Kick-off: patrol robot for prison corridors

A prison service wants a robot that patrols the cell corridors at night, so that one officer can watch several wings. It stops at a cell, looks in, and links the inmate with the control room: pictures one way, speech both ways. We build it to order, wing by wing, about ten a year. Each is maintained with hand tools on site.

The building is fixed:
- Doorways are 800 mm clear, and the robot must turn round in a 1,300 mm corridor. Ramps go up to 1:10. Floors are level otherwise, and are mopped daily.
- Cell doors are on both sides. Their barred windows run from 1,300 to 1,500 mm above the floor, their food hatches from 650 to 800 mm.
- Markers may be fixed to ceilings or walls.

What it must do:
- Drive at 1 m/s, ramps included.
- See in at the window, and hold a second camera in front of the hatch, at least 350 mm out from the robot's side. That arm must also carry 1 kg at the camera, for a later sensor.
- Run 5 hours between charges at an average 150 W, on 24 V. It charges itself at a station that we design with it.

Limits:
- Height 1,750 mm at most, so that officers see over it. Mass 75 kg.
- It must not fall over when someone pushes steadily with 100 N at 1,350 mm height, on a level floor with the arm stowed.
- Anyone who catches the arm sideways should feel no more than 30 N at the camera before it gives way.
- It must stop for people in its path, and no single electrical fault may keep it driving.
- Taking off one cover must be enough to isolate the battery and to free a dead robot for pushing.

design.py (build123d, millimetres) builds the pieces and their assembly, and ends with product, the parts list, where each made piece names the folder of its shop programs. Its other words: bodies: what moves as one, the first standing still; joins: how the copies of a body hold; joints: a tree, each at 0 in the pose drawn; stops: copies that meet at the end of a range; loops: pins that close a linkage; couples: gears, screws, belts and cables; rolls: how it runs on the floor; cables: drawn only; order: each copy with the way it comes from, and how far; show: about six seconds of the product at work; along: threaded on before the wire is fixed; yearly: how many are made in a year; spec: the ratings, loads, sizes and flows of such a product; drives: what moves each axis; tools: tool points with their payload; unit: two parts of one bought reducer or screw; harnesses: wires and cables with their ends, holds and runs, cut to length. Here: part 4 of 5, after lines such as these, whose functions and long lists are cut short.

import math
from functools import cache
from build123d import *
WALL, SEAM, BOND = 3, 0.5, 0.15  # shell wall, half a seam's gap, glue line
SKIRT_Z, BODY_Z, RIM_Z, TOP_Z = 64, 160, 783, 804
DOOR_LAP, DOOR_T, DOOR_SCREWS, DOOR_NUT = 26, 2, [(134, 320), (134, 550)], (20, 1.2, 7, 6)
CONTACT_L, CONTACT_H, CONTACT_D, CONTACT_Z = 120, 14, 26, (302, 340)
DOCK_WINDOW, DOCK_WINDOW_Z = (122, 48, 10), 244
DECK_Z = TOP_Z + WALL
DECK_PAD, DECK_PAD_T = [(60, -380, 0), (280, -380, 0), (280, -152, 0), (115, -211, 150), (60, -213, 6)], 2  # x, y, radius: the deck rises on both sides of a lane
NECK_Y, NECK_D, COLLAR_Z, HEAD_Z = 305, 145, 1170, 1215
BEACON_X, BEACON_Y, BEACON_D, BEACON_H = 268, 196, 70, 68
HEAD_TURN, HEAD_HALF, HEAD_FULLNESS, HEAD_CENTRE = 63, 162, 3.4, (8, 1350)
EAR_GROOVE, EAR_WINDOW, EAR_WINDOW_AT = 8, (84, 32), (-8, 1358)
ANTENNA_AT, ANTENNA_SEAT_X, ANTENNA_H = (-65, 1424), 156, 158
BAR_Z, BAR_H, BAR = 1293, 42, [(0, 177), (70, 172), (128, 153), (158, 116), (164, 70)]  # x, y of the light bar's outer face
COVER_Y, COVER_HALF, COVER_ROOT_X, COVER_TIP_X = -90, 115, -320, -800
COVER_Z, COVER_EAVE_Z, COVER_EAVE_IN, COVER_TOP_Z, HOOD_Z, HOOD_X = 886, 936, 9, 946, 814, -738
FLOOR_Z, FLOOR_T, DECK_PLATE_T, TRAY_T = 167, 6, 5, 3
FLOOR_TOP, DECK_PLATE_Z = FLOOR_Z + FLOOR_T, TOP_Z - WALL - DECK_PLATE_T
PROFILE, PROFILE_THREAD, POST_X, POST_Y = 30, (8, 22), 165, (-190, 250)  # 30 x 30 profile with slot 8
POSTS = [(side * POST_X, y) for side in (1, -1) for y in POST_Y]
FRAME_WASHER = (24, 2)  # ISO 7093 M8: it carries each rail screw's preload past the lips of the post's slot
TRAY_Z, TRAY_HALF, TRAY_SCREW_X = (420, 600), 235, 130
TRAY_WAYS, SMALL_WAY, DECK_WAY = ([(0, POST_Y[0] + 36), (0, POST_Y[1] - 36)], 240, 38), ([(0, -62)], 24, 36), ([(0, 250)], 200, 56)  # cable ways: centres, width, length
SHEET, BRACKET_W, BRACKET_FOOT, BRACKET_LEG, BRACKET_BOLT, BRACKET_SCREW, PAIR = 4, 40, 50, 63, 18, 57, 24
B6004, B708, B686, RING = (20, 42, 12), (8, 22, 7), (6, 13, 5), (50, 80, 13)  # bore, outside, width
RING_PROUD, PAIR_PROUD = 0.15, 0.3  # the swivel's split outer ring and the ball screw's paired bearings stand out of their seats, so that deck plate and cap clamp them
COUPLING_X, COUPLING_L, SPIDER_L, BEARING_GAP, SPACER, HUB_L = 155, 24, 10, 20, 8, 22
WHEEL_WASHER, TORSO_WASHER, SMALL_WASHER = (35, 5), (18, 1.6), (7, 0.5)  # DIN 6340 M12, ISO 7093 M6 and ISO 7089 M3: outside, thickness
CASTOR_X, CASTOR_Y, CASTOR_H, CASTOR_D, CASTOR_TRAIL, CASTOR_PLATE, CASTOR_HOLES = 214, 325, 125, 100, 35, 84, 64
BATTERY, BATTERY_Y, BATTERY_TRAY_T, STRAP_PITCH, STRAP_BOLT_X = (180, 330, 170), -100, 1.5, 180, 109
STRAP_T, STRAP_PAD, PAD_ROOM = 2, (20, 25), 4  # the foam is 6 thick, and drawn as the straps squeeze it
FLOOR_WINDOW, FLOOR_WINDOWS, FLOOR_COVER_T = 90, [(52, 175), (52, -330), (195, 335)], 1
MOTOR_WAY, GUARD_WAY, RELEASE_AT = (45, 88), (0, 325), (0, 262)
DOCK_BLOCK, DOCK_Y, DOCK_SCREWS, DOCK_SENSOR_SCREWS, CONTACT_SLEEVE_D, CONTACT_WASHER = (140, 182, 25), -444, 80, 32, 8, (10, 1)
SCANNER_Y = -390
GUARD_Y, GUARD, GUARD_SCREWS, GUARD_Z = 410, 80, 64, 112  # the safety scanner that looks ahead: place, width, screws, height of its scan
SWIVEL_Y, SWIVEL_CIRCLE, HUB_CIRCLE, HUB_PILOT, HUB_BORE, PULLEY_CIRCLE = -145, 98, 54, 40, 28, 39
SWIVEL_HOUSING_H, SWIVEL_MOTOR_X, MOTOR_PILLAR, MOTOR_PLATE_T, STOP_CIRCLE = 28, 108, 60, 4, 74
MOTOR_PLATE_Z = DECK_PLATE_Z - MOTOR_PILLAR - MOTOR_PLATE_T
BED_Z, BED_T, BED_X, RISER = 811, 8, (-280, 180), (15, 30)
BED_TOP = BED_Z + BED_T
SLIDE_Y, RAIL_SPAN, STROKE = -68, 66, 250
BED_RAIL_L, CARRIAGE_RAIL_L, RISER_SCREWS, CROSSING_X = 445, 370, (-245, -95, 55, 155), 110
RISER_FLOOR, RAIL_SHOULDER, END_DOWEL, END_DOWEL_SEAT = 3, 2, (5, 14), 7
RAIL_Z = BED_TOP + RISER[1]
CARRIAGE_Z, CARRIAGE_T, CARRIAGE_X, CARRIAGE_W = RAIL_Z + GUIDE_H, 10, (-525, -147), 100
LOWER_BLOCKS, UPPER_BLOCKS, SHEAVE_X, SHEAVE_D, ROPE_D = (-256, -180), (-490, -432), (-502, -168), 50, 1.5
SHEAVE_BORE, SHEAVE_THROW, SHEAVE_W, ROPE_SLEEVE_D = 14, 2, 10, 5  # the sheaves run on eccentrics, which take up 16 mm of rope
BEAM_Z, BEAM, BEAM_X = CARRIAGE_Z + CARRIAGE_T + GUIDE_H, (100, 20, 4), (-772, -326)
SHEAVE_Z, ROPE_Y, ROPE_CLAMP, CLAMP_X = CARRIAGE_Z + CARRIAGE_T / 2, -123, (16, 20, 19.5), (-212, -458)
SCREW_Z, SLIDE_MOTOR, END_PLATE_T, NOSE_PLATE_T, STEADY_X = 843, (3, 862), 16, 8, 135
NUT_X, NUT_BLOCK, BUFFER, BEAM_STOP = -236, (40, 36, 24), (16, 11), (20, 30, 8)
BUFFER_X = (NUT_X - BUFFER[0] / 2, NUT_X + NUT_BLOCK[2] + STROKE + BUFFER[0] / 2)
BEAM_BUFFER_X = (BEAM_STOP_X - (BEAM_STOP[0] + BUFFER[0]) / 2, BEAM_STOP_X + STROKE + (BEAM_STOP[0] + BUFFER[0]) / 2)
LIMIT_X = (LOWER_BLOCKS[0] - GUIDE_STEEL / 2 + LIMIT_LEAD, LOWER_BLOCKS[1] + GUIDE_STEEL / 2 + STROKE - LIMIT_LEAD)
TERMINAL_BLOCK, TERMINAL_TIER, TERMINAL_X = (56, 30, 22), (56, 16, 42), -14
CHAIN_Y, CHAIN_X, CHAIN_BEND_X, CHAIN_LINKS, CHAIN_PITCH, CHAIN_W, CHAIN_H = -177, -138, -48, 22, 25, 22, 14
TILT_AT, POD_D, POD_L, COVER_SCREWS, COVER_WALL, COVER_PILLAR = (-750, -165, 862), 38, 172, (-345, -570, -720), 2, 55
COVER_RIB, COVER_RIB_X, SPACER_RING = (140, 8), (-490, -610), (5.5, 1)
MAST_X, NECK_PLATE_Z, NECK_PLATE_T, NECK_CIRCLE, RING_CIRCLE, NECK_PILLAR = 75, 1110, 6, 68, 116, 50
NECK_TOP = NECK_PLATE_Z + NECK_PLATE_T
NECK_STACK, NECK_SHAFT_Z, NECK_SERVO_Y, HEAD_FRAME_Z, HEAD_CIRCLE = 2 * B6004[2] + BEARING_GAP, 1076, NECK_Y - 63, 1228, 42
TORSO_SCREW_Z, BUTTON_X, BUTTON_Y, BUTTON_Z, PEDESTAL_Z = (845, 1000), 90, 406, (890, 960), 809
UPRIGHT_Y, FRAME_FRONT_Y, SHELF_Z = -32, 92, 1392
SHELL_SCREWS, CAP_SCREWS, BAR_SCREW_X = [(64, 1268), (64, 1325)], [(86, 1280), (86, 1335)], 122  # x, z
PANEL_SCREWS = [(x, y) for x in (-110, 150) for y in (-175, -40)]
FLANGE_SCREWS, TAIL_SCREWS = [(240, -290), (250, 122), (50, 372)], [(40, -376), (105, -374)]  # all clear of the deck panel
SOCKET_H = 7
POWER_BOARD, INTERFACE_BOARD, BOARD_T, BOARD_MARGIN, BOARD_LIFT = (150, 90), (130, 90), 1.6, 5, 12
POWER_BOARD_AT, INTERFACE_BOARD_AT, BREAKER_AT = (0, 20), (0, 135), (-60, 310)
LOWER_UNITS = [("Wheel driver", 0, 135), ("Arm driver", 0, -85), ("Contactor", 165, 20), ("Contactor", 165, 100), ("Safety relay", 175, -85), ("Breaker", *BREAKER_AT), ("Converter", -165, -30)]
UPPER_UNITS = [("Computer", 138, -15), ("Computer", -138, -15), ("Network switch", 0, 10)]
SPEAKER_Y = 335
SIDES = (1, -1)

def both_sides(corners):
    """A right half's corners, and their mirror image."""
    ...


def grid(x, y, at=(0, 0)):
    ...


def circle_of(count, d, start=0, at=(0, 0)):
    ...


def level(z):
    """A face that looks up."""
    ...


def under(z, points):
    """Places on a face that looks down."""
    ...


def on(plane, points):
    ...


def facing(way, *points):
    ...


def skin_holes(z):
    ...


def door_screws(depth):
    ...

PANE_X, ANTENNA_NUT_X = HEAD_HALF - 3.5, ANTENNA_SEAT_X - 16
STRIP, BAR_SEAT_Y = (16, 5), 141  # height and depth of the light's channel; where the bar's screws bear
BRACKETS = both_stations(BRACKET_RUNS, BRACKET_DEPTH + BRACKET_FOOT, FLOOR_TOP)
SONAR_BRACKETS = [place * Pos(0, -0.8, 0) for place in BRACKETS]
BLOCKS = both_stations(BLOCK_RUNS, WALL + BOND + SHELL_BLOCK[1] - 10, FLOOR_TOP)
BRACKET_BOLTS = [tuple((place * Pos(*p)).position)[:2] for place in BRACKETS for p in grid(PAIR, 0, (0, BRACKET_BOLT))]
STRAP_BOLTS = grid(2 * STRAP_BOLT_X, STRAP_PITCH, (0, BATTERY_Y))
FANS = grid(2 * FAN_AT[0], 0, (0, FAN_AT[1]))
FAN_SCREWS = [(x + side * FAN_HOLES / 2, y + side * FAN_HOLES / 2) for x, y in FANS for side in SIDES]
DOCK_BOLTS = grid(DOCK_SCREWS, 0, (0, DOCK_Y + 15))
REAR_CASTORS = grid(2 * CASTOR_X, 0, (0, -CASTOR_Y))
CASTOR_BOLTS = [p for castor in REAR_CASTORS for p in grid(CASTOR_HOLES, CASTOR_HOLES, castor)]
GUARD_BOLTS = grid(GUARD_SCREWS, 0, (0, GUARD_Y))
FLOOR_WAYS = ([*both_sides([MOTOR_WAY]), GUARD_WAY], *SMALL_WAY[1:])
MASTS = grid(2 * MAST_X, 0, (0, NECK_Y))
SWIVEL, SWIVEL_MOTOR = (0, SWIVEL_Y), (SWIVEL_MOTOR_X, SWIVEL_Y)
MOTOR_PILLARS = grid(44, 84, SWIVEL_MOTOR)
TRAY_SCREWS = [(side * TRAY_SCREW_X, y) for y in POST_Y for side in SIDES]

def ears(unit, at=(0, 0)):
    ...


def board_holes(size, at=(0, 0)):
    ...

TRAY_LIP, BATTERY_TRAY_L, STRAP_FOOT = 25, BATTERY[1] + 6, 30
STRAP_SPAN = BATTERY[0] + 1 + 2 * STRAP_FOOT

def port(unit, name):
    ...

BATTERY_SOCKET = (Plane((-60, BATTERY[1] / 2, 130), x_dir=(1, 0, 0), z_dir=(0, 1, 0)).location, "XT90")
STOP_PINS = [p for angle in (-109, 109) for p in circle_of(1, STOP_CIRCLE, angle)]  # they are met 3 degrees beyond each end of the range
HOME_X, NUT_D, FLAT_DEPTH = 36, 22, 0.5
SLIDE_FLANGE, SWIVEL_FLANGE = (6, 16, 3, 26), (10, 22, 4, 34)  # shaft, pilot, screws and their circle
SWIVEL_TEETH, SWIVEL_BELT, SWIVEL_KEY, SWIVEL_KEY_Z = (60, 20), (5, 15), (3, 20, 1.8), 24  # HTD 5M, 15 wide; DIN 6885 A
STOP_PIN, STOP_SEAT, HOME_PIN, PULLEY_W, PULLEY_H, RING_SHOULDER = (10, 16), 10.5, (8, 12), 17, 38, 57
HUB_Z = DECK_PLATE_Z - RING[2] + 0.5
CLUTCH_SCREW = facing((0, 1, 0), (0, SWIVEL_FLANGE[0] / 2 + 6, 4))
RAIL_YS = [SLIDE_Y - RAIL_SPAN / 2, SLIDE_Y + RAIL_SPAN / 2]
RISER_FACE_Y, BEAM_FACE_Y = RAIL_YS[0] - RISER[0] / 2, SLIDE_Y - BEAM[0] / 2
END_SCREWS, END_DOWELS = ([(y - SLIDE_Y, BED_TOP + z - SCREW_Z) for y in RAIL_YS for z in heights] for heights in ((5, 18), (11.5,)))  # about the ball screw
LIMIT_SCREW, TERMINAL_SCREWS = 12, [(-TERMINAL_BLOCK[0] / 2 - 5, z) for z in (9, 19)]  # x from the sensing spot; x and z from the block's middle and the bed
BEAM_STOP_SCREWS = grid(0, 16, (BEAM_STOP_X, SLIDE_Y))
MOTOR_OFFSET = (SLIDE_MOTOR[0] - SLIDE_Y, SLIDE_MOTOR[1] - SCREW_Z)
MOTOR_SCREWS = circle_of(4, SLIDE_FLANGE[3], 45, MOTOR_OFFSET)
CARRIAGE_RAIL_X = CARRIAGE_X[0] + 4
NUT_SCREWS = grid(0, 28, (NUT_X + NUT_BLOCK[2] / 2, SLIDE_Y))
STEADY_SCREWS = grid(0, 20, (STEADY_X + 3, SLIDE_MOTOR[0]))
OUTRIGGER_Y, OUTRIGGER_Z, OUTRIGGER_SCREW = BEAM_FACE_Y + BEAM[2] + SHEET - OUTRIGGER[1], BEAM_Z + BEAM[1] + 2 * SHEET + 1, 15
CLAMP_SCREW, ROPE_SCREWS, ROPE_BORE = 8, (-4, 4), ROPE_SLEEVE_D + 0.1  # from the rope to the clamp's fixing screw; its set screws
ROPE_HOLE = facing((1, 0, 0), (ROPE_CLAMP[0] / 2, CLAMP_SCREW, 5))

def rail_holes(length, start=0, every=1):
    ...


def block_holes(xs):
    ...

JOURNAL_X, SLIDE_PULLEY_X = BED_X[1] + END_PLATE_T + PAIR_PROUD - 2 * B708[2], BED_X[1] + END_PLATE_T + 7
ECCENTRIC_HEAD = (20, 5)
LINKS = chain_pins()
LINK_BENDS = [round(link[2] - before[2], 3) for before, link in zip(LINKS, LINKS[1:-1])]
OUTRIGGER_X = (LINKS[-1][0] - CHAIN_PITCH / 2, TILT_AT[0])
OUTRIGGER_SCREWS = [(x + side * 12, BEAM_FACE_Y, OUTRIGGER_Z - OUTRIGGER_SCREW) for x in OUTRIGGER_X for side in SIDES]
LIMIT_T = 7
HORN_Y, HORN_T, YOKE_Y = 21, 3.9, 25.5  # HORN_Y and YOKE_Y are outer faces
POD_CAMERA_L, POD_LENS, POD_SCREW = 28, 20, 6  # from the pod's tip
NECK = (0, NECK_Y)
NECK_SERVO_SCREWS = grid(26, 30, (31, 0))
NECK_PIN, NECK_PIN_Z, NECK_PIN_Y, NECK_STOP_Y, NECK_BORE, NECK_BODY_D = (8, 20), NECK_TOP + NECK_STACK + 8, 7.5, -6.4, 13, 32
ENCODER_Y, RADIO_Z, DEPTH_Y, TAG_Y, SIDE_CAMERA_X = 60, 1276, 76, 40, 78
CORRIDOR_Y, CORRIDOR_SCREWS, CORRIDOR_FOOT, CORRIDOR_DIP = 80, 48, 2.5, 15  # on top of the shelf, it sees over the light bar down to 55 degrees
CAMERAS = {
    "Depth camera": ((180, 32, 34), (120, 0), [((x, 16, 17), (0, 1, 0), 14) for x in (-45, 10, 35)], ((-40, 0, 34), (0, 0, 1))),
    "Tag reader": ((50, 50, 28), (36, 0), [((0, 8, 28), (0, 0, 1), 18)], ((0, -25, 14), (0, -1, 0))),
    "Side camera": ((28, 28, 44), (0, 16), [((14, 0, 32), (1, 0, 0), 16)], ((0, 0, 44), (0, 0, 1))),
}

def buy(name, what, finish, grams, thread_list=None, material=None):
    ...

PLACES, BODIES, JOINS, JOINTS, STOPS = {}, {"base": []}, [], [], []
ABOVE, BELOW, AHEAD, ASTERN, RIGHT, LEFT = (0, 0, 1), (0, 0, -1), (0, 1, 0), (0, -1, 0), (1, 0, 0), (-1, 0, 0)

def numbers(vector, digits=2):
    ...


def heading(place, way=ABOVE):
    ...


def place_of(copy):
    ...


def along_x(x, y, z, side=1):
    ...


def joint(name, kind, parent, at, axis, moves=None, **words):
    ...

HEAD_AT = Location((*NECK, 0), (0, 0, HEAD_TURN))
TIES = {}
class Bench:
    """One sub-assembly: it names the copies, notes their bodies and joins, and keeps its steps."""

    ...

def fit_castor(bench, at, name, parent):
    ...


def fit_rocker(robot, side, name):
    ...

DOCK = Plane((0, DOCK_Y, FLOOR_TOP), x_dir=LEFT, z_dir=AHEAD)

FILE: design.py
def fit_floor(robot):
    robot.put("Floor plate", Pos(0, 0, FLOOR_Z))
    robot.put("Battery cover", *under(FLOOR_Z, [(0, BATTERY_Y)]), join=("Floor plate-1", "glue"))
    robot.put("Post", *on(level(FLOOR_TOP), POSTS))
    robot.screw("Cap screw M8x20", under(FLOOR_Z, POSTS))
    robot.put("Shell bracket", *SONAR_BRACKETS)
    robot.put("Shell bracket", *[place * Pos(0, 0, -FLOOR_T) * Rot(0, 180, 0) for place in BRACKETS])
    robot.screw("Cap screw M5x22", on(level(FLOOR_TOP + SHEET), BRACKET_BOLTS))
    robot.put("Lock nut M5", *under(FLOOR_Z - SHEET, BRACKET_BOLTS), travel=10)
    for place in SONAR_BRACKETS:
        sonar = place * Pos(0, BRACKET_FOOT - SHEET, BRACKET_SCREW)
        robot.put("Sonar", sonar, way=heading(sonar, ASTERN), travel=20)
        robot.screw("Button screw M4x8", [sonar * p for p in facing(ASTERN, (PAIR / 2, -4, 0), (-PAIR / 2, -4, 0))])
    for side, name in ((1, "right"), (-1, "left")):
        fit_rocker(robot, side, name)
    robot.put("Castor spacer", *under(FLOOR_Z, CASTOR_BOLTS))
    for at, name in zip(REAR_CASTORS, ("rear right", "rear left")):
        fit_castor(robot, at, name, "base")
    robot.screw("Button screw M8x65", under(CASTOR_H - 4, CASTOR_BOLTS), travel=CASTOR_H)
    robot.put("Lock nut M8", *on(level(FLOOR_TOP), CASTOR_BOLTS), travel=20)
    robot.put("Floor cover", *on(level(FLOOR_TOP), both_sides(FLOOR_WINDOWS)), join=("Floor plate-1", "glue"))
    robot.edge("Floor edging", on(level(FLOOR_Z), FLOOR_WAYS[0]))
    robot.put("Safety scanner", *under(FLOOR_Z, [(0, GUARD_Y)]))
    robot.screw("Cap screw M5x12", on(level(FLOOR_TOP), GUARD_BOLTS))
    robot.put("Brake release", Pos(*RELEASE_AT, FLOOR_TOP))
    robot.put("Control nut", *under(FLOOR_Z, [RELEASE_AT]))
    dock, back, window = Bench("dock contacts"), DOCK.offset(DOCK_BLOCK[2]), (0, DOCK_WINDOW_Z - FLOOR_TOP)
    dock.put("Dock block", DOCK.location)
    dock.put("Dock contact", *on(DOCK.offset(-CONTACT_D), [(0, z - FLOOR_TOP) for z in CONTACT_Z]), way=ASTERN)
    terminals = [p for z in CONTACT_Z for p in grid(DOCK_SCREWS, 0, (0, z - FLOOR_TOP))]
    dock.put("Contact sleeve", *on(DOCK, terminals))  # they carry the current and the screws' preload past the plastic
    dock.put("Contact washer", *on(back, terminals))
    dock.screw("Cap screw M5x35", on(back.offset(CONTACT_WASHER[1]), terminals))
    dock.put("Dock window", *on(DOCK.offset(-DOCK_WINDOW[2]), [window]), way=ASTERN, join=("Dock block-1", "glue"))
    dock.put("Dock sensor", *on(DOCK.offset(1), [window]))
    dock.screw("Button screw M3x12", on(back.offset(4), grid(DOCK_SENSOR_SCREWS, 0, window)))
    robot.add(dock)
    robot.screw("Cap screw M6x20", under(FLOOR_Z, DOCK_BOLTS))
    robot.put("Fan", *on(level(FLOOR_TOP), FANS))
    robot.screw("Cap screw M4x30", on(level(FLOOR_TOP + 25), FAN_SCREWS))
    robot.put("Fan filter", *under(FLOOR_Z, FANS), join=("Floor plate-1", "glue"))  # the fans blow filtered air up past the trays and out through the chest
    seat = FLOOR_TOP + BATTERY_TRAY_T
    robot.put("Battery tray", Location((0, BATTERY_Y - BATTERY_TRAY_L / 2, FLOOR_TOP + TRAY_LIP), (-90, 0, 0)), way=ABOVE)
    pack = robot.put("Battery", Pos(0, BATTERY_Y, seat))  # it comes out sideways once a body half and a lower side rail are off
    robot.put("Strap pad", *on(level(seat + BATTERY[2] + PAD_ROOM), grid(BATTERY[0] - 32, STRAP_PITCH, (0, BATTERY_Y))), join=(pack, "glue"))
    robot.put("Battery strap", *[Location((math.copysign(STRAP_SPAN / 2, x), y, seat), (0, 0, math.copysign(90, x))) for x, y in STRAP_BOLTS], travel=180)
    robot.screw("Cap screw M6x10", on(level(seat + STRAP_T), STRAP_BOLTS))


def screw_rails(robot, seats):
    robot.put("Frame washer", *seats, travel=10)
    robot.screw("Button screw M8x45", [seat * Pos(0, 0, FRAME_WASHER[1]) for seat in seats])


def fit_frame(robot):
    half = PROFILE / 2
    for z, name, units, board, size, board_at in ((TRAY_Z[0], "Lower tray", LOWER_UNITS, "Power board", POWER_BOARD, POWER_BOARD_AT),
                                                  (TRAY_Z[1], "Upper tray", UPPER_UNITS, "Interface board", INTERFACE_BOARD, INTERFACE_BOARD_AT)):
        robot.put("Side rail", *[Location((side * POST_X, POST_Y[0] + half, z - 3 * half), (-90, 0, 0)) for side in SIDES], way=ABOVE, travel=450)
        screw_rails(robot, [p for x, y in POSTS for p in facing((0, math.copysign(1, y), 0), (x, y + math.copysign(half, y), z - 3 * half))])
        for y, end in zip(POST_Y, ("rear", "front")):
            rail = Bench(f"{end} rail of {name.lower()}")
            rail.put("Cross rail", along_x(half - POST_X, y, z - half))
            for side in SIDES:
                rail.put("Slot nut", Pos(side * TRAY_SCREW_X, y, z), way=(side, 0, 0))
            robot.add(rail, travel=420)
        screw_rails(robot, [p for x, y in POSTS for p in facing((math.copysign(1, x), 0, 0), (x + math.copysign(half, x), y, z - half))])
        shelf = Bench(name.lower())
        plate = shelf.put(name, Pos(0, 0, z))
        shelf.put("Board standoff", *on(level(z), board_holes(size, board_at)), way=BELOW, travel=15, join=(plate, "press"))
        shelf.put("Clinch nut", *under(z, [p for unit, *at in units for p in ears(unit, at)]), travel=10, join=(plate, "press"))
        shelf.edge("Tray edging", on(level(z), TRAY_WAYS[0]))
        shelf.put(board, Pos(*board_at, z + BOARD_LIFT))
        shelf.screw("Button screw M3x8", on(level(z + BOARD_LIFT + BOARD_T), board_holes(size, board_at)))
        for unit, x, y in units:
            shelf.cased(unit, Pos(x, y, z + TRAY_T), screw="Button screw M4x8")
        if z == TRAY_Z[0]:
            shelf.put("Laser scanner", Pos(0, SCANNER_Y, z + TRAY_T))
            shelf.screw("Button screw M3x8", under(z, grid(40, 0, (0, SCANNER_Y))))
        else:
            shelf.edge("Small edging", on(level(z), SMALL_WAY[0]))
        robot.add(shelf, travel=400)
        robot.screw("Cap screw M6x10", on(level(z + TRAY_T), TRAY_SCREWS))


def deck_unit():
    deck, top = Bench("deck"), DECK_PLATE_Z + DECK_PLATE_T
    ring_z, housing_z = DECK_PLATE_Z - RING[2], DECK_PLATE_Z - SWIVEL_HOUSING_H
    pulley_z = ring_z - PULLEY_H
    deck.put("Swivel housing", Pos(*SWIVEL, housing_z))
    deck.put("Swivel stop pin", *under(housing_z + STOP_SEAT, [(x, y + SWIVEL_Y) for x, y in STOP_PINS]), travel=15, join=("Swivel housing-1", "press"))
    inner, outer = deck.bearing("Swivel", Pos(*SWIVEL, ring_z), "turret", "base", ABOVE)
    JOINS.append([outer, "Swivel housing-1", "press"])
    deck.put("Deck plate", Pos(0, 0, DECK_PLATE_Z))
    deck.screw("Countersunk screw M5x16", on(level(top), circle_of(6, SWIVEL_CIRCLE, 0, SWIVEL)))
    deck.edge("Deck edging", on(level(DECK_PLATE_Z), DECK_WAY[0]))
    deck.put("Swivel hub", Pos(*SWIVEL, HUB_Z), body="turret", join=(inner, "press"))
    pulley = Bench("swivel pulley", "turret")
    pulley.put("Swivel pulley", Pos(*SWIVEL, pulley_z))
    pulley.put("Swivel stop pin", Pos(0, SWIVEL_Y - STOP_CIRCLE / 2, pulley_z + PULLEY_W - STOP_SEAT), travel=35, join=("Swivel pulley-1", "press"))
    pulley.put("Home pin", Pos(HOME_X, SWIVEL_Y, pulley_z), travel=35, join=("Swivel pulley-1", "press"))
    deck.add(pulley, BELOW)
    deck.screw("Cap screw M4x45", under(pulley_z, circle_of(4, PULLEY_CIRCLE, 0, SWIVEL)), "turret")
    deck.put("Motor pillar", *under(DECK_PLATE_Z, MOTOR_PILLARS))
    deck.screw("Countersunk screw M4x12", on(level(top), MOTOR_PILLARS))
    motor, flange = Bench("swivel motor"), Pos(*SWIVEL_MOTOR, MOTOR_PLATE_Z)
    motor.put("Swivel motor plate", flange)
    motor.unit([("Swivel motor", flange), ("Swivel motor shaft", flange, "swivel pinion")], BELOW)
    motor.screw("Countersunk screw M4x10", [flange * Pos(x, y, MOTOR_PLATE_T) for x, y in circle_of(4, SWIVEL_FLANGE[3], 45)])
    motor.put("Swivel key", flange * Pos(SWIVEL_FLANGE[0] / 2 - SWIVEL_KEY[2], 0, SWIVEL_KEY_Z), way=RIGHT, travel=10, body="swivel pinion")
    pinion = motor.put("Swivel pinion", Pos(*SWIVEL_MOTOR, pulley_z - 8), body="swivel pinion")
    motor.screw("Set screw M4x6", [place_of(pinion) * CLUTCH_SCREW[0]], "swivel pinion")
    motor.put("Home sensor", *under(pulley_z - 1.5, [(HOME_X, SWIVEL_Y)]))
    motor.put("Sensor nut", *under(MOTOR_PLATE_Z, [(HOME_X, SWIVEL_Y)]), Pos(HOME_X, SWIVEL_Y, MOTOR_PLATE_Z + MOTOR_PLATE_T))
    deck.add(motor, BELOW)
    deck.screw("Cap screw M4x12", under(MOTOR_PLATE_Z, MOTOR_PILLARS))
    deck.belt("Swivel belt", Pos(*SWIVEL, pulley_z + 9))
    deck.cased("Speaker", Pos(0, SPEAKER_Y, top))
    deck.put("Mast post", *on(level(top), MASTS))
    deck.screw("Cap screw M8x20", under(DECK_PLATE_Z, MASTS))
    for z in TORSO_SCREW_Z:
        deck.put("Slot nut", *[Plane((x, y + PROFILE / 2, z), x_dir=ABOVE, z_dir=AHEAD).location for x, y in MASTS], way=ABOVE, travel=270)
    return deck

def neck_unit():
    neck, at = Bench("neck"), lambda z: HEAD_AT * Pos(0, 0, z)
    pulley_z = NECK_TOP - SPACER - 20
    neck.put("Neck housing", Pos(*NECK, NECK_TOP))
    rings = [neck.bearing("Bearing 6004", at(NECK_TOP), "head", "base", BELOW)]
    neck.put("Inner spacer", at(NECK_TOP + B6004[2]), body="head")
    rings.append(neck.bearing("Bearing 6004", at(NECK_TOP + NECK_STACK - B6004[2]), "head", "base", ABOVE))
    neck.put("Neck plate", Pos(*NECK, NECK_PLATE_Z), way=BELOW)
    neck.screw("Cap screw M5x12", on(level(NECK_TOP + 6), circle_of(4, NECK_CIRCLE, 45, NECK)))
    spindle = Bench("neck shaft", "head")
    shaft = spindle.put("Neck shaft", at(NECK_SHAFT_Z))
    spindle.put("Neck stop pin", at(NECK_PIN_Z) * facing(AHEAD, (0, NECK_PIN_Y, 0))[0], travel=25, join=(shaft, "press"))
    neck.add(spindle, travel=110)
    JOINS.extend(pair for inner, outer in rings for pair in ([inner, shaft, "press"], [outer, "Neck housing-1", "press"]))
    neck.put("Hub spacer", at(NECK_TOP - SPACER), way=BELOW, body="head")
    neck.pulley("Neck pulley", at(pulley_z), "head", BELOW)
    neck.put("Neck nut", *under(pulley_z, [NECK]), body="head")
    servo = Pos(0, NECK_SERVO_Y, NECK_TOP)
    neck.unit([("Neck servo", servo), ("Neck servo shaft", servo * Rot(180, 0, 0), "neck pinion")])
    screws = [(x, y + NECK_SERVO_Y) for x, y in NECK_SERVO_SCREWS]
    neck.put("Washer M3", *under(NECK_PLATE_Z, screws), travel=10)
    neck.screw("Cap screw M3x12", under(NECK_PLATE_Z - SMALL_WASHER[1], screws))
    neck.pulley("Servo pulley", Pos(0, NECK_SERVO_Y, pulley_z), "neck pinion", BELOW)
    neck.belt("Neck belt", Location((*NECK, pulley_z + 14), (0, 0, -90)))
    neck.put("Neck pillar", *on(level(NECK_TOP), circle_of(3, RING_CIRCLE, 90, NECK)), travel=10)
    return neck


def mirror_places(places):
    return [Plane((-p.position.X, p.position.Y, p.position.Z), z_dir=(-(way := heading(p))[0], *way[1:])).location for p in places]


def fit_shells(robot):
    """These covers go on last, so that they come off with arm and head in place."""
    robot.body = "base"
    skirt_screws = [p * Pos(0, 0, -1) for p in skin_holes(FLOOR_Z - BRACKET_SCREW)]
    for side, name, blocks, screws in ((1, "Right", BLOCKS[:2], skirt_screws), (-1, "Left", BLOCKS[2:], mirror_places(skirt_screws))):
        half = Bench(name.lower() + " body")
        shell = half.put(name + " body shell", Location())
        half.put(name + " waist", Location(), way=(-side, 1, 0), travel=30, join=(shell, "glue"))
        half.put("Shell block", *blocks, way=(-side, 0, 0), join=(shell, "glue"))
        nuts = door_screws(WALL + BOND) if side > 0 else mirror_places(door_screws(WALL + BOND))
        half.put("Door nut", *[place * Rot(180, 0, 0) for place in nuts], travel=15, join=(shell, "glue"))
        robot.add(half, (side, 0, 0), 340)
        robot.screw("Cap screw M5x20", under(FLOOR_Z, [tuple(p.position)[:2] for p in blocks]))
        robot.screw("Countersunk screw M3x8", [Pos(side * x, y, TOP_Z) for x, y in FLANGE_SCREWS])
        robot.put(name + " skirt", Location(), way=(side, 0, 0), travel=340)
        robot.screw("Button screw M4x8", screws)
    robot.put("Service door", Location(), way=AHEAD)
    robot.screw("Button screw M4x10", door_screws(-BOND - DOOR_T) + mirror_places(door_screws(-BOND - DOOR_T)))
    robot.put("Tail cover", Location(), way=ASTERN, travel=120)
    robot.screw("Countersunk screw M3x12", on(level(DECK_Z), both_sides(TAIL_SCREWS)))
    for side, name, beacon, control in ((1, "Right", "Red beacon", "Reset button"), (-1, "Left", "Blue beacon", "Key switch")):
        half = Bench(name.lower() + " torso")
        half.put(name + " torso", Location())
        half.put(beacon, Location((side * BEACON_X, BEACON_Y, PEDESTAL_Z), (0, 0, 90 - 90 * side)))
        half.screw("Countersunk screw M3x12", under(TOP_Z + SEAM, grid(0, 30, (side * (BEACON_X - 16), BEACON_Y))))
        for piece, z in zip((control, "Stop button"), BUTTON_Z):
            half.put(piece, Location((side * BUTTON_X, BUTTON_Y, z), (-90, 0, 0)))
            half.put("Control nut", *facing(ASTERN, (side * BUTTON_X, BUTTON_Y - 5, z)), travel=45)
        seats = facing(AHEAD, *[(side * MAST_X, NECK_Y + PROFILE / 2 + 6, z) for z in TORSO_SCREW_Z])
        half.put("Torso washer", *seats, way=(-side, 0, 0), travel=90, join=(name + " torso-1", "glue"))
        robot.add(half, (side, 0, 0), 320)
        robot.screw("Cap screw M6x14", [seat * Pos(0, 0, TORSO_WASHER[1]) for seat in seats], travel=110)


def fit_deck_panel(robot):
    robot.put("Panel spacer", *on(level(TOP_Z - WALL), PANEL_SCREWS))
    robot.put("Deck panel", Pos(0, 0, TOP_Z), travel=430)
    robot.screw("Button screw M4x10", on(level(DECK_Z), PANEL_SCREWS))
    robot.put("Deck pad", Pos(0, 0, DECK_Z), Location((0, 0, DECK_Z + DECK_PAD_T), (0, 180, 0)), way=ABOVE, join=("Deck panel-1", "glue"))
    robot.put("Collar", Location(), travel=240)  # the top of the back panel is held between collar and torso
    robot.put("Neck ring", Pos(*NECK, COLLAR_Z))
    robot.screw("Cap screw M4x16", on(level(COLLAR_Z + 5), circle_of(3, RING_CIRCLE, 90, NECK)))


def slide_unit():
    slide, at = Bench("slide", "turret"), lambda x: along_x(x, SLIDE_Y, SCREW_Z)
    slide.put("Bed", Pos(0, 0, BED_Z))
    riser = slide.put("Riser", Pos(0, SLIDE_Y, BED_TOP))
    slide.screw("Countersunk screw M5x16", under(BED_Z, [(x, y) for x in RISER_SCREWS for y in RAIL_YS]))
    slide.put("Bed rail", *[Pos(BED_X[0], y, RAIL_Z) for y in RAIL_YS])
    slide.screw("Cap screw M3x8", [Pos(x, y, RAIL_Z + 3.5) for x in rail_holes(BED_RAIL_L, BED_X[0], 2) for y in RAIL_YS])
    slide.put("Slide buffer", *[Pos(x, SLIDE_Y, BED_TOP) for x in BUFFER_X])
    sensors = [Location((x + LIMIT_SCREW, RISER_FACE_Y, RAIL_Z - 4), (90, 0, 0)) for x in LIMIT_X]
    slide.put("Limit sensor", *sensors, travel=20)
    slide.screw("Button screw M3x12", [p * Pos(0, 0, LIMIT_T) for p in sensors])
    terminal = Pos(TERMINAL_X, RAIL_YS[1] + RISER[0] / 2, BED_TOP)
    slide.put("Terminal block", terminal, way=AHEAD)
    slide.screw("Button screw M3x8", [terminal * p for p in facing(AHEAD, *[(x, 2, z) for x, z in TERMINAL_SCREWS])])
    for x in LOWER_BLOCKS[::-1]:
        slide.put("Guide block", *[Pos(x, y, RAIL_Z) for y in RAIL_YS], way=LEFT, travel=130, body="carriage")
    end, face = Bench("screw and end plate", "turret"), at(BED_X[1] + END_PLATE_T)
    end.put("End plate", at(BED_X[1]))
    rings = [end.bearing("Bearing 708", at(JOURNAL_X + k * B708[2]), "ball screw", "turret", RIGHT) for k in (0, 1)]
    ring_face = face * Pos(0, 0, PAIR_PROUD)
    end.put("Screw cap", ring_face)
    end.screw("Button screw M3x8", [ring_face * Pos(x, y, 3) for x, y in circle_of(4, 30, 45)])
    end.unit([("Ball screw", at(0), "ball screw"), ("Ball nut", at(NUT_X), "carriage")], LEFT)
    end.put("Screw nut", ring_face, body="ball screw")
    end.put("Nut block", at(NUT_X), way=LEFT, travel=70, body="carriage")
    end.screw("Cap screw M4x12", [at(NUT_X + NUT_BLOCK[2] + 6) * Pos(*p) for p in grid(31, 0)], "carriage")
    flange = at(BED_X[1]) * Pos(*MOTOR_OFFSET)
    end.unit([("Slide motor", flange), ("Slide motor shaft", flange, "slide pinion")], LEFT)
    end.put("Washer M3", *[face * Pos(*p) for p in MOTOR_SCREWS], travel=10)
    end.screw("Cap screw M3x20", [face * Pos(*p, SMALL_WASHER[1]) for p in MOTOR_SCREWS])
    slide.add(end)
    slide.put("End dowel", *[at(BED_X[1] - END_DOWEL_SEAT) * Pos(*p) for p in END_DOWELS], travel=25, join=(riser, "press"))
    slide.screw("Cap screw M4x25", [face * Pos(*p) for p in END_SCREWS])
    slide.pulley("Screw pulley", at(SLIDE_PULLEY_X), "ball screw", RIGHT)
    slide.pulley("Motor pulley", at(SLIDE_PULLEY_X) * Pos(*MOTOR_OFFSET), "slide pinion", RIGHT)
    slide.belt("Slide belt", at(SLIDE_PULLEY_X + 14) * Rot(0, 0, math.degrees(math.atan2(*MOTOR_OFFSET[::-1]))))
    slide.put("Motor steady", at(STEADY_X) * Pos(*MOTOR_OFFSET), way=LEFT, travel=110)
    slide.screw("Countersunk screw M3x16", under(BED_Z, STEADY_SCREWS))
    nose = Bench("nose plate", "turret")
    nose.put("Nose plate", at(BED_X[0] - NOSE_PLATE_T))
    far_rings = nose.bearing("Bearing 686", at(BED_X[0] - B686[2]), "ball screw", "turret", RIGHT)
    for inner, outer in rings:
        JOINS.extend([[inner, "Ball screw-1", "press"], [outer, "End plate-1", "press"]])
    JOINS.append([far_rings[1], "Nose plate-1", "press"])
    slide.add(nose, LEFT)
    slide.put("End dowel", *[at(BED_X[0] + END_DOWEL_SEAT) * Pos(*p) * Rot(180, 0, 0) for p in END_DOWELS], travel=25, join=(riser, "press"))
    slide.screw("Cap screw M4x16", [at(BED_X[0] - NOSE_PLATE_T) * Pos(*p) * Rot(180, 0, 0) for p in END_SCREWS])
    return slide


def fit_rope_clamp(bench, place, body):
    bench.put("Rope clamp", place, way=ASTERN, travel=20, body=body)
    head = min((place * Pos(0, 0, z)).position.Y for z in (0, ROPE_CLAMP[2]))
    bench.screw("Cap screw M4x25", facing(ASTERN, (place.position.X, head, place.position.Z)), body)
    bench.put("Rope sleeve", place * ROPE_HOLE[0] * Rot(180, 0, 0), travel=20, body=body)
    bench.screw("Set screw M4x6", [place * p for p in facing(AHEAD, *[(x, CLAMP_SCREW + ROPE_SLEEVE_D / 2 + 6, 5) for x in ROPE_SCREWS])], body)


def fit_arm(robot):
    slide, top = slide_unit(), CARRIAGE_Z + CARRIAGE_T
    fit_rope_clamp(slide, Plane((CLAMP_X[0], RISER_FACE_Y - ROPE_CLAMP[2], SHEAVE_Z - SHEAVE_D / 2 - CLAMP_SCREW), x_dir=LEFT, z_dir=AHEAD).location, "turret")
    slide.body = "carriage"
    slide.put("Carriage", Pos(0, 0, CARRIAGE_Z))
    slide.screw("Cap screw M3x10", on(level(top - 3), block_holes(LOWER_BLOCKS)))
    slide.screw("Cap screw M4x16", on(level(top), NUT_SCREWS))
    slide.put("Slide buffer", *[Pos(x, SLIDE_Y, top) for x in BEAM_BUFFER_X])
    for x, side, name in zip(SHEAVE_X, SIDES, ("tip sheave", "root sheave")):
        place = Plane((x, SLIDE_Y - CARRIAGE_W / 2, SHEAVE_Z), x_dir=(side, 0, 0), z_dir=ASTERN).location
        slide.put("Sheave", place, travel=20, body=name)
        slide.put("Sheave eccentric", place, travel=20)
        slide.screw("Button screw M5x25", [place * Pos(-SHEAVE_THROW, 0, SHEAVE_W + ECCENTRIC_HEAD[1])])
        joint(name, "hinge", "carriage", (x, ROPE_Y, SHEAVE_Z), AHEAD)
    slide.put("Carriage rail", *[Pos(CARRIAGE_RAIL_X, y, top) for y in RAIL_YS])
    slide.screw("Cap screw M3x8", [Pos(x, y, top + 3.5) for x in rail_holes(CARRIAGE_RAIL_L, CARRIAGE_RAIL_X, 2) for y in RAIL_YS])
    for x in UPPER_BLOCKS[::-1]:
        slide.put("Guide block", *[Pos(x, y, top) for y in RAIL_YS], way=LEFT, travel=110, body="beam")
    beam, tilt = Bench("beam", "beam"), Pos(*TILT_AT)
    beam.put("Beam", Pos(0, 0, BEAM_Z))
    beam.put("Beam stop", Pos(0, 0, BEAM_Z - BEAM_STOP[2]), way=BELOW)
    beam.screw("Cap screw M5x12", on(level(BEAM_Z + BEAM[2]), BEAM_STOP_SCREWS))
    STOPS.extend({"joint": name, "at": at, "between": [piece, f"Slide buffer-{first + k}"]}
                 for name, piece, first in (("slide", "Nut block-1", 1), ("second stage", "Beam stop-1", 3)) for k, at in enumerate((0, STROKE)))
    fit_rope_clamp(beam, Plane((CLAMP_X[1], BEAM_FACE_Y, SHEAVE_Z + SHEAVE_D / 2 + CLAMP_SCREW), x_dir=LEFT, z_dir=ASTERN).location, "beam")
    beam.put("Outrigger", *[Location((x, OUTRIGGER_Y, OUTRIGGER_Z), (0, 180, 0)) for x in OUTRIGGER_X], way=ABOVE)
    beam.screw("Button screw M4x8", facing(ASTERN, *OUTRIGGER_SCREWS))
    pod = Bench("camera pod", "pod")
    pod.put("Camera pod", tilt)
    pod.unit([("Tilt servo", tilt, "beam"), ("Tilt horn", tilt * Rot(90, 0, 0))])
    pod.screw("Button screw M3x8", [tilt * p for side in SIDES for p in facing((0, side, 0), (7.5, side * YOKE_Y, 0), (-7.5, side * YOKE_Y, 0))])
    beam.add(pod, BELOW)
    beam.screw("Button screw M3x8", on(level(OUTRIGGER_Z), grid(24, 22, TILT_AT)))
    slide.add(beam, travel=230)
    slide.put("Spacer ring", *on(level(BEAM_Z + BEAM[2]), block_holes(UPPER_BLOCKS)), travel=25, body="beam")  # they keep the screws off the floor of the blocks' holes
    slide.screw("Cap screw M3x8", on(level(BEAM_Z + BEAM[2] + SPACER_RING[1]), block_holes(UPPER_BLOCKS)), "beam")
    slide.put("Cover pillar", *[Pos(x, COVER_Y, BEAM_Z + BEAM[2]) for x in COVER_SCREWS], travel=30, body="beam")
    robot.add(slide, travel=30)
    robot.screw("Countersunk screw M5x16", on(level(BED_TOP), circle_of(4, HUB_CIRCLE, 45, SWIVEL)), "turret")
    bodies = ["turret", *(f"link {k}" for k in range(1, len(LINKS) - 1)), "beam"]
    for (x, z, angle), body in zip(LINKS, bodies):
        piece, turn = ("Chain link", (0, -angle, 0)) if "link" in body else ("Chain end", (0, 0, angle))
        robot.steps.append({"put": [robot.copy(piece, Location((x, CHAIN_Y, z), turn), body)], "in_place": "opened"})  # the links snap together
    for bend, (x, z, angle), parent, body in zip(LINK_BENDS, LINKS[1:], bodies, bodies[1:]):
        joint(body, "hinge", parent, (x, CHAIN_Y, z), ASTERN, range=[(-3 if "link" in parent else 0) - bend, 33 - bend], limp=True)
    for place, body in zip(PLACES["Chain end"], ("turret", "beam")):
        robot.screw("Button screw M3x6", [place * Pos(CHAIN_PITCH / 2, 0, 1.5 - CHAIN_H / 2)], body, 22)
    robot.put("Pod camera", tilt * Pos(0, 0, -POD_L), way=BELOW, body="pod")
    robot.screw("Button screw M3x8", [tilt * p for p in facing(LEFT, (1 - POD_D / 2, 0, POD_SCREW - POD_L))], "pod")
    cover = Bench("arm cover", "beam")
    lid = cover.put("Arm cover", Pos(0, COVER_Y, 0))
    cover.put("Cover rib", *[along_x(x, COVER_Y, BEAM_Z + BEAM[1]) for x in COVER_RIB_X], way=BELOW, travel=140, join=(lid, "glue"))
    robot.add(cover, travel=140)
    robot.screw("Button screw M4x8", [Pos(x, COVER_Y, COVER_TOP_Z) for x in COVER_SCREWS], "beam")


def fit_head(robot):
    robot.body, here = "head", lambda places: [HEAD_AT * p for p in places]
    upright, face = Plane((0, UPRIGHT_Y + SHEET, 0), x_dir=LEFT, z_dir=AHEAD), heading(HEAD_AT, AHEAD)
    robot.put("Head frame", HEAD_AT * Location((0, FRAME_FRONT_Y, HEAD_FRAME_Z), (0, 0, 180)))
    robot.screw("Button screw M4x10", here(on(level(HEAD_FRAME_Z + SHEET), circle_of(4, HEAD_CIRCLE, 45))))
    robot.cased("Radio", HEAD_AT * upright.location * Pos(0, RADIO_Z), 130)
    robot.cased("Video encoder", HEAD_AT * Pos(0, ENCODER_Y, HEAD_FRAME_Z + SHEET))
    robot.put("Corridor camera", HEAD_AT * Pos(0, CORRIDOR_Y, SHELF_Z))
    robot.screw("Button screw M3x6", here(on(level(SHELF_Z + CORRIDOR_FOOT), grid(CORRIDOR_SCREWS, 0, (0, CORRIDOR_Y)))))
    below = SHELF_Z - SHEET
    for name, place in (("Tag reader", Pos(0, TAG_Y, SHELF_Z)),
                        ("Side camera", Location((SIDE_CAMERA_X, -6, below), (180, 0, 0))), ("Side camera", Location((-SIDE_CAMERA_X, -6, below), (0, 180, 0))),
                        ("Depth camera", Location((0, DEPTH_Y, below), (0, 180, 0)))):
        robot.put(name, HEAD_AT * place, way=ABOVE if name == "Tag reader" else face, travel=130)
        robot.screw("Button screw M3x8", here([place * p for p in under(-SHEET, grid(*CAMERAS[name][1]))]))
    robot.put("Head shell", HEAD_AT, way=heading(HEAD_AT, ASTERN), travel=150)
    robot.screw("Tapping screw 3.5x13", here(on(upright, both_sides(SHELL_SCREWS))))
    for side, name in ((1, "Right"), (-1, "Left")):
        ear, out = Bench(name.lower() + " ear", "head"), heading(HEAD_AT, (side, 0, 0))
        cap = ear.put(name + " cap", HEAD_AT)
        for piece in (" ear bezel", " antenna mount"):
            ear.put(name + piece, HEAD_AT, way=out, join=(cap, "glue"))
        ear.put("Ear pane", HEAD_AT * along_x(PANE_X, *EAR_WINDOW_AT, side), join=(cap, "glue"))
        ear.put("Antenna", HEAD_AT * Location((side * ANTENNA_SEAT_X, *ANTENNA_AT), (0, 0, 90 - 90 * side)), way=out)
        ear.put("Antenna nut", *here(facing((-side, 0, 0), (side * ANTENNA_NUT_X, *ANTENNA_AT))), travel=20)
        robot.add(ear, out)
    robot.screw("Tapping screw 3.5x13", here(on(upright, both_sides(CAP_SCREWS))))
    robot.put("Visor", HEAD_AT, way=face, travel=140)
    robot.put("Light bar", HEAD_AT, way=face, travel=100)
    robot.screw("Tapping screw 3.5x25", here(facing(AHEAD, *[(side * BAR_SCREW_X, BAR_SEAT_Y, BAR_Z) for side in SIDES])))
    robot.put("Light strip", HEAD_AT, way=face, travel=120, join=("Light bar-1", "glue"))  # adhesive tape, whose ends peel back from the bar's screws


buy("Light strip", "LED strip lamp 12 V 2 W in a PVC diffuser", "#4b36a8 plastic", 28, material="PVC")
ROBOT = Bench("robot")
joint("swivel", "hinge", "base", (*SWIVEL, DECK_PLATE_Z - 6), ABOVE, "turret", range=[0, 180])
joint("slide", "slide", "turret", (LOWER_BLOCKS[0], RAIL_YS[0], RAIL_Z + 5), RIGHT, "carriage", range=[0, STROKE], after={"camera tilt": 90})  # the controller folds the pod first
joint("second stage", "slide", "carriage", (UPPER_BLOCKS[0], RAIL_YS[0], BEAM_Z - 8), RIGHT, "beam", range=[0, STROKE])
joint("camera tilt", "hinge", "beam", TILT_AT, ASTERN, "pod", range=[-30, 90])
joint("head pan", "hinge", "base", (*NECK, NECK_TOP + 6), ABOVE, "head", range=[-90 - HEAD_TURN, 90 - HEAD_TURN])
joint("swivel pinion", "hinge", "base", (*SWIVEL_MOTOR, MOTOR_PLATE_Z - 5), ABOVE)
joint("ball screw", "hinge", "turret", (JOURNAL_X + B708[2], SLIDE_Y, SCREW_Z), RIGHT)
joint("slide pinion", "hinge", "turret", (BED_X[1] - 5, *SLIDE_MOTOR), RIGHT)
joint("neck pinion", "hinge", "base", (0, NECK_SERVO_Y, NECK_TOP + 5), ABOVE)
fit_floor(ROBOT)
fit_frame(ROBOT)
ROBOT.add(deck_unit(), travel=160)
ROBOT.screw("Cap screw M8x20", on(level(DECK_PLATE_Z + DECK_PLATE_T), POSTS[1::2]))
ROBOT.put("Deck screw", *on(level(DECK_PLATE_Z + DECK_PLATE_T), POSTS[::2]))
ROBOT.add(neck_unit())
ROBOT.screw("Cap screw M8x20", on(level(NECK_TOP), MASTS))
fit_deck_panel(ROBOT)
fit_arm(ROBOT)
fit_head(ROBOT)
fit_shells(ROBOT)

# ---------------------------------------------------------------- wiring
# The nets on each board connector, from pin 1 on
POWER_PLUGS = {"J1": "GND VBAT", "J2": "V_DRIVES VSW", "J3": "GND VSW", "J4": "GND V_ARM", "J5": "V_CONV GND", "J6": "V_PC V_PC GND GND", "J7": "V_SAFE GND", "J8": "GND DOCK"}
INTERFACE_PLUGS = {"J1": "+12V GND", "J2": "12V_SENSE GND BUS_A BUS_B", "J3": "12V_SENSE GND BUS_A BUS_B", "J4": "12V_BASE GND 12V_BASE GND", "J5": "+3V3 GND DOCKED", "J6": "12V_BASE GND",
                   "J7": "CAN_H CAN_L GND", "J8": "12V_BASE GND", "J9": "12V_TORSO GND", "J10": "12V_TORSO LAMP_R", "J17": "12V_TORSO LAMP_B", "J11": "12V_PAN GND BUS_A BUS_B",
                   "J12": "12V_TILT GND BUS_A BUS_B 12V_SENSE GND LIM_OUT 12V_SENSE GND LIM_IN", "J18": "12V_SENSE GND HOME", "J13": "12V_HEAD GND", "J14": "VBUS USB_DM USB_DP GND", "J15": "HALT GND"}
# Supply rails
#   battery 24 V, 25 A breaker on AWG10 -> power board: 20 A drives, 7.5 A converter, 5 A computers, 2 A safety relay and safety scanner (Battery, Main, Converter, Computers, Coils)
#   dock 10 A, through two ideal diodes in series (Dock)
#   drives 24 V on AWG12, behind two contactors in series: wheel driver, and 5 A arm driver (Contactors, Wheel supply, Arm supply)
#   12 V, 10 A converter -> interface board: 1 A for sonars, limit and home sensors; 2 A each for base, torso, head, tilt servo and neck servo (Low voltage)
# Loads
#   wheel motors, their encoders and brakes: wheel driver (Right wheel, Left wheel); both drivers hang on the interface board's CAN (CAN)
#   swivel and slide motors with their encoders, and the swivel's brake: arm driver (Swivel, Arm, Slide motor)
#   tilt and neck servos and sonars: the interface board's RS-485; limit, home and dock sensors: its inputs; beacons: its outputs; fans: always on (Arm, Home, Neck, Floor, Red and Blue beacon)
#   stop buttons, brake release, safety scanner and reset: safety relay, which drops both contactors and watches their mirror contacts; the brakes close, and the interface board's servo switches open (Stop, Guard, Coils)
#   key switch: the battery's on-off input (Stop)
#   scanner: navigation computer; pod camera and speaker: vision computer; head cameras and light: video encoder, radio and network switch (Scanner, Arm, Speaker, Head)
HARNESSES = []
CUT_LENGTHS = {  # the free length of each run
    "Battery": [210, 300], "Main": [270, 150], "Contactors": [115, 115, 140], "Wheel supply": [135], "Arm supply": [115], "Converter": [175], "Low voltage": [195, 155, 160],
    "Computers": [245, 220, 165, 320], "Coils": [210, 70, 105, 200], "Dock": [60, 60, 305, 320], "Right wheel": [155, 155, 160, 285, 175, 165],
    "Left wheel": [155, 155, 160, 285, 175, 165],
    "Floor": [145, 150, 145, 145, 190, 210, 220, 165, 145, 105, 210, 180, 205, 210, 200, 155, 110, 220, 165, 145, 105, 210, 180, 205, 210, 200, 155, 110],
    "CAN": [135, 225, 235], "Scanner": [85, 255, 185, 150, 205], "Guard": [350, 240, 235], "Switch supply": [120], "Serial link": [295], "Vision network": [255], "Navigation network": [280],
    "Stop": [190, 220, 200, 255, 380, 115, 205, 150, 220, 190, 225, 265], "Red beacon": [320, 295], "Blue beacon": [320, 350], "Speaker": [185, 170, 125, 205, 255],
    "Neck": [395, 235], "Swivel": [150, 95], "Home": [140, 230], "Arm": [210, 260, 325, 305, 80, 90, 64, 225, 48, 75, 154, 100, 562, 185, 170, 135, 190, 235], "Slide motor": [65],
    "Head": [190, 300, 190, 435, 145, 210, 180], "Video network": [70], "Depth camera": [105], "Corridor camera": [270], "Tag camera": [200], "Right camera": [130],
    "Left camera": [130], "Light": [235], "Right antenna": [240], "Left antenna": [240],
}


def plug(copy, place, kind, **words):
    mouth = place_of(copy) * place * Pos(0, 0, SOCKET_H)
    return {"on": copy, "by": kind, "at": numbers(mouth.position), "out": heading(mouth), "row": heading(mouth, RIGHT), "keyed": "label", **words}


def jack(copy, name, **words):
    return plug(copy, *port(copy.rpartition("-")[0], name), **words)


def lead(copy, at, out, by="lead", **words):
    """A wire's end, given in the copy's own coordinates."""
    return {"on": copy, "by": by, "at": numbers((place_of(copy) * Pos(*at)).position), "out": heading(place_of(copy), out), **words}


def power(*refs):
    return {ref: {"board": "Power board-1", "ref": ref, "keyed": "label"} for ref in refs}


def interface(*refs, **words):
    return {ref: {"board": "Interface board-1", "ref": ref, "keyed": "label", **words} for ref in refs}


def wires(nets, first, second, size, amps, pins=(1, 1)):
    """One wire for each net, on pins that follow one another at both ends."""
    colour = lambda k, net: "black" if "GND" in net else ("red", "blue", "yellow", "green", "white", "orange", "violet")[k - nets.startswith("GND")]
    return [[net, f"{first}.{pins[0] + k}", f"{second}.{pins[1] + k}", f"{size} {colour(k, net)}", amps if k < 2 or amps > 2 else 0.02] for k, net in enumerate(nets.split())]


def harness(name, ends, runs, wire_list=(), cables=(), forks=None, after="@neck", sleeve=None):
    """Each run is (from, points on the way, to), with a cover or "chain" after it if it has one."""
    holds, laid = {fork: {"at": numbers(at), "along": list(along)} for fork, (at, along) in (forks or {}).items()}, []
    for run, length in zip(runs, CUT_LENGTHS.get(name) or [0] * len(runs)):
        start, end, *cover = (step for step in (*run, sleeve) if isinstance(step, str))
        holds.update({node: TIES[node] for node in (start, end) if node in TIES})
        words = {} if not cover else {"chain": True} if cover == ["chain"] else {"cover": cover[0]}
        laid.append({"via": [start, length, *(numbers(step) for step in run if not isinstance(step, str)), end], **words})
    HARNESSES.append({"name": name, "after": after, "ends": ends, "holds": holds, "runs": laid, "wires": list(wire_list), "cables": list(cables)})


def jumper(name, first, second, points, kind, d, after="@neck"):
    harness(name, {"a": first, "b": second}, [("a", *points, "b")], cables=[{"kind": kind, "d": d, "from": "a", "to": "b", "amps": 0.3}], after=after)


def cable(kind, d, first, second, nets, colours, amps, pins=(1, 2, 3, 4)):
    """A screened cable of four cores: from these pins at its first end to pins 1 to 4 at its second."""
    return {"kind": kind, "d": d, "from": first, "to": second, "cores": [[net, str(pin), str(k), colour, amps] for k, (net, pin, colour) in enumerate(zip(nets.split(), pins, colours.split()), 1)]}


THREADED = {"fitted_in_place": True}
USB_CORES = "red white green black"
MAIN, HEAVY, BUS, SERVO_DRIVE = "AWG10 silicone", "AWG12 silicone", "GND BUS_A BUS_B", "ENC_5V ENC_GND ENC_A ENC_B"


def wire_supply():
    # The breaker's pole 1 carries minus and its pole 2 plus, on both sides
    harness("Battery", {"pack": plug("Battery-1", *BATTERY_SOCKET), "line": jack("Breaker-1", "line", pitch=11)},
            [("pack", (-80, 170, 310), "battery tie"), ("battery tie", (-108, 228, 500), (-100, 275, 548), (-66, 322, 530), "line")], wires("GND PACK", "pack", "line", MAIN, 22))
    harness("Main", {"load": jack("Breaker-1", "load", pitch=11), **power("J1")}, [("load", (-62, 262, 528), (-74, 205, 525), (-96, 165, 450), "main tie"), ("main tie", (-120, 75, 442), "J1")],
            wires(POWER_PLUGS["J1"], "J1", "load", MAIN, 22))
    harness("Contactors", {**power("J2"), "first": jack("Contactor-1", "main", pitch=11), "second": jack("Contactor-2", "main", pitch=11)},
            [("J2", (54, 32, 515), "fork"), ("fork", (145, 25, 535), "first"), ("fork", (148, 85, 538), "second")],
            wires("V_DRIVES", "J2", "first", HEAVY, 15) + wires("LINK", "first", "second", HEAVY, 15, (2, 2)) + wires("VSW", "J2", "second", HEAVY, 15, (2, 1)), forks={"fork": ((90, 42, 542), RIGHT)})
    harness("Wheel supply", {**power("J3"), "driver": jack("Wheel driver-1", "supply")}, [("J3", (42, 82, 515), "driver")], wires(POWER_PLUGS["J3"], "J3", "driver", HEAVY, 13))
    harness("Arm supply", {**power("J4"), "driver": jack("Arm driver-1", "supply")}, [("J4", (47, -43, 500), "driver")], wires(POWER_PLUGS["J4"], "J4", "driver", "AWG18", 2.5))
    harness("Converter", {**power("J5"), "in": jack("Converter-1", "in")}, [("J5", (-75, -25, 500), (-130, -60, 505), "in")], wires(POWER_PLUGS["J5"], "J5", "in", "AWG18", 3))
    harness("Low voltage", {"out": jack("Converter-1", "out"), **interface("J1")},
            [("out", (-140, 30, 555), "tray underside"), ("tray underside", (-100, 185, 555), "low voltage tie"), ("low voltage tie", (-78, 202, 665), "J1")], wires(INTERFACE_PLUGS["J1"], "J1", "out", "AWG16", 6))
    harness("Computers", {**power("J6"), "vision": jack("Computer-1", "power"), "navigation": jack("Computer-2", "power")},
            [("J6", (-25, -50, 515), (-28, -140, 530), "computer tie", "braid"), ("computer tie", (-25, -150, 650), (10, -118, 662), (52, -112, 650), "computer side"),
             ("computer side", (64, -40, 675), (82, -68, 715), "vision"), ("computer tie", (-60, -160, 700), (-165, -115, 725), "navigation")],
            [w for k, end in enumerate(("vision", "navigation")) for w in wires("V_PC", "J6", end, "AWG20", 1.5, (1 + k, 1)) + wires("GND", "J6", end, "AWG20", 1.5, (3 + k, 2))])
    harness("Coils", {**power("J7"), "relay": jack("Safety relay-1", "power"), "first": jack("Contactor-1", "coil"), "second": jack("Contactor-2", "coil")},
            [("J7", (0, -5, 500), (90, -25, 520), "fork"), ("fork", (172, -42, 522), "relay"), ("fork", (182, 0, 518), "first"), ("fork", (195, 10, 522), (190, 85, 515), "second")],
            wires(POWER_PLUGS["J7"], "J7", "relay", "AWG22", 0.7) + wires("COIL_1 COIL_1_GND", "relay", "first", "AWG24", 0.15, (3, 1)) + wires("COIL_2 COIL_2_GND", "relay", "second", "AWG24", 0.15, (5, 1))
            + wires("MIRROR_OUT", "relay", "first", "AWG24", 0.02, (7, 3)) + wires("MIRROR_LINK", "first", "second", "AWG24", 0.02, (4, 3))
            + wires("MIRROR_IN", "second", "relay", "AWG24", 0.02, (4, 8)), forks={"fork": ((135, -28, 524), RIGHT)})
    rings = {name: {"on": f"Cap screw M5x35-{k}", "by": "ring M5", "at": [-DOCK_SCREWS / 2, DOCK_Y + DOCK_BLOCK[2] + CONTACT_WASHER[1], z], "out": list(RIGHT), "row": list(AHEAD)} for name, k, z in zip(("minus", "plus"), (1, 3), CONTACT_Z)}
    harness("Dock", {**rings, **power("J8")},
            [("minus", "dock block"), ("plus", "dock block"), ("dock block", (78, -385, 340), (80, -230, 372), "dock tie", "braid"), ("dock tie", (78, -145, 500), (30, -45, 530), "J8")],
            wires("GND", "J8", "minus", "AWG16 silicone", 8) + wires("DOCK", "J8", "plus", "AWG16 silicone", 8, (2, 1)))
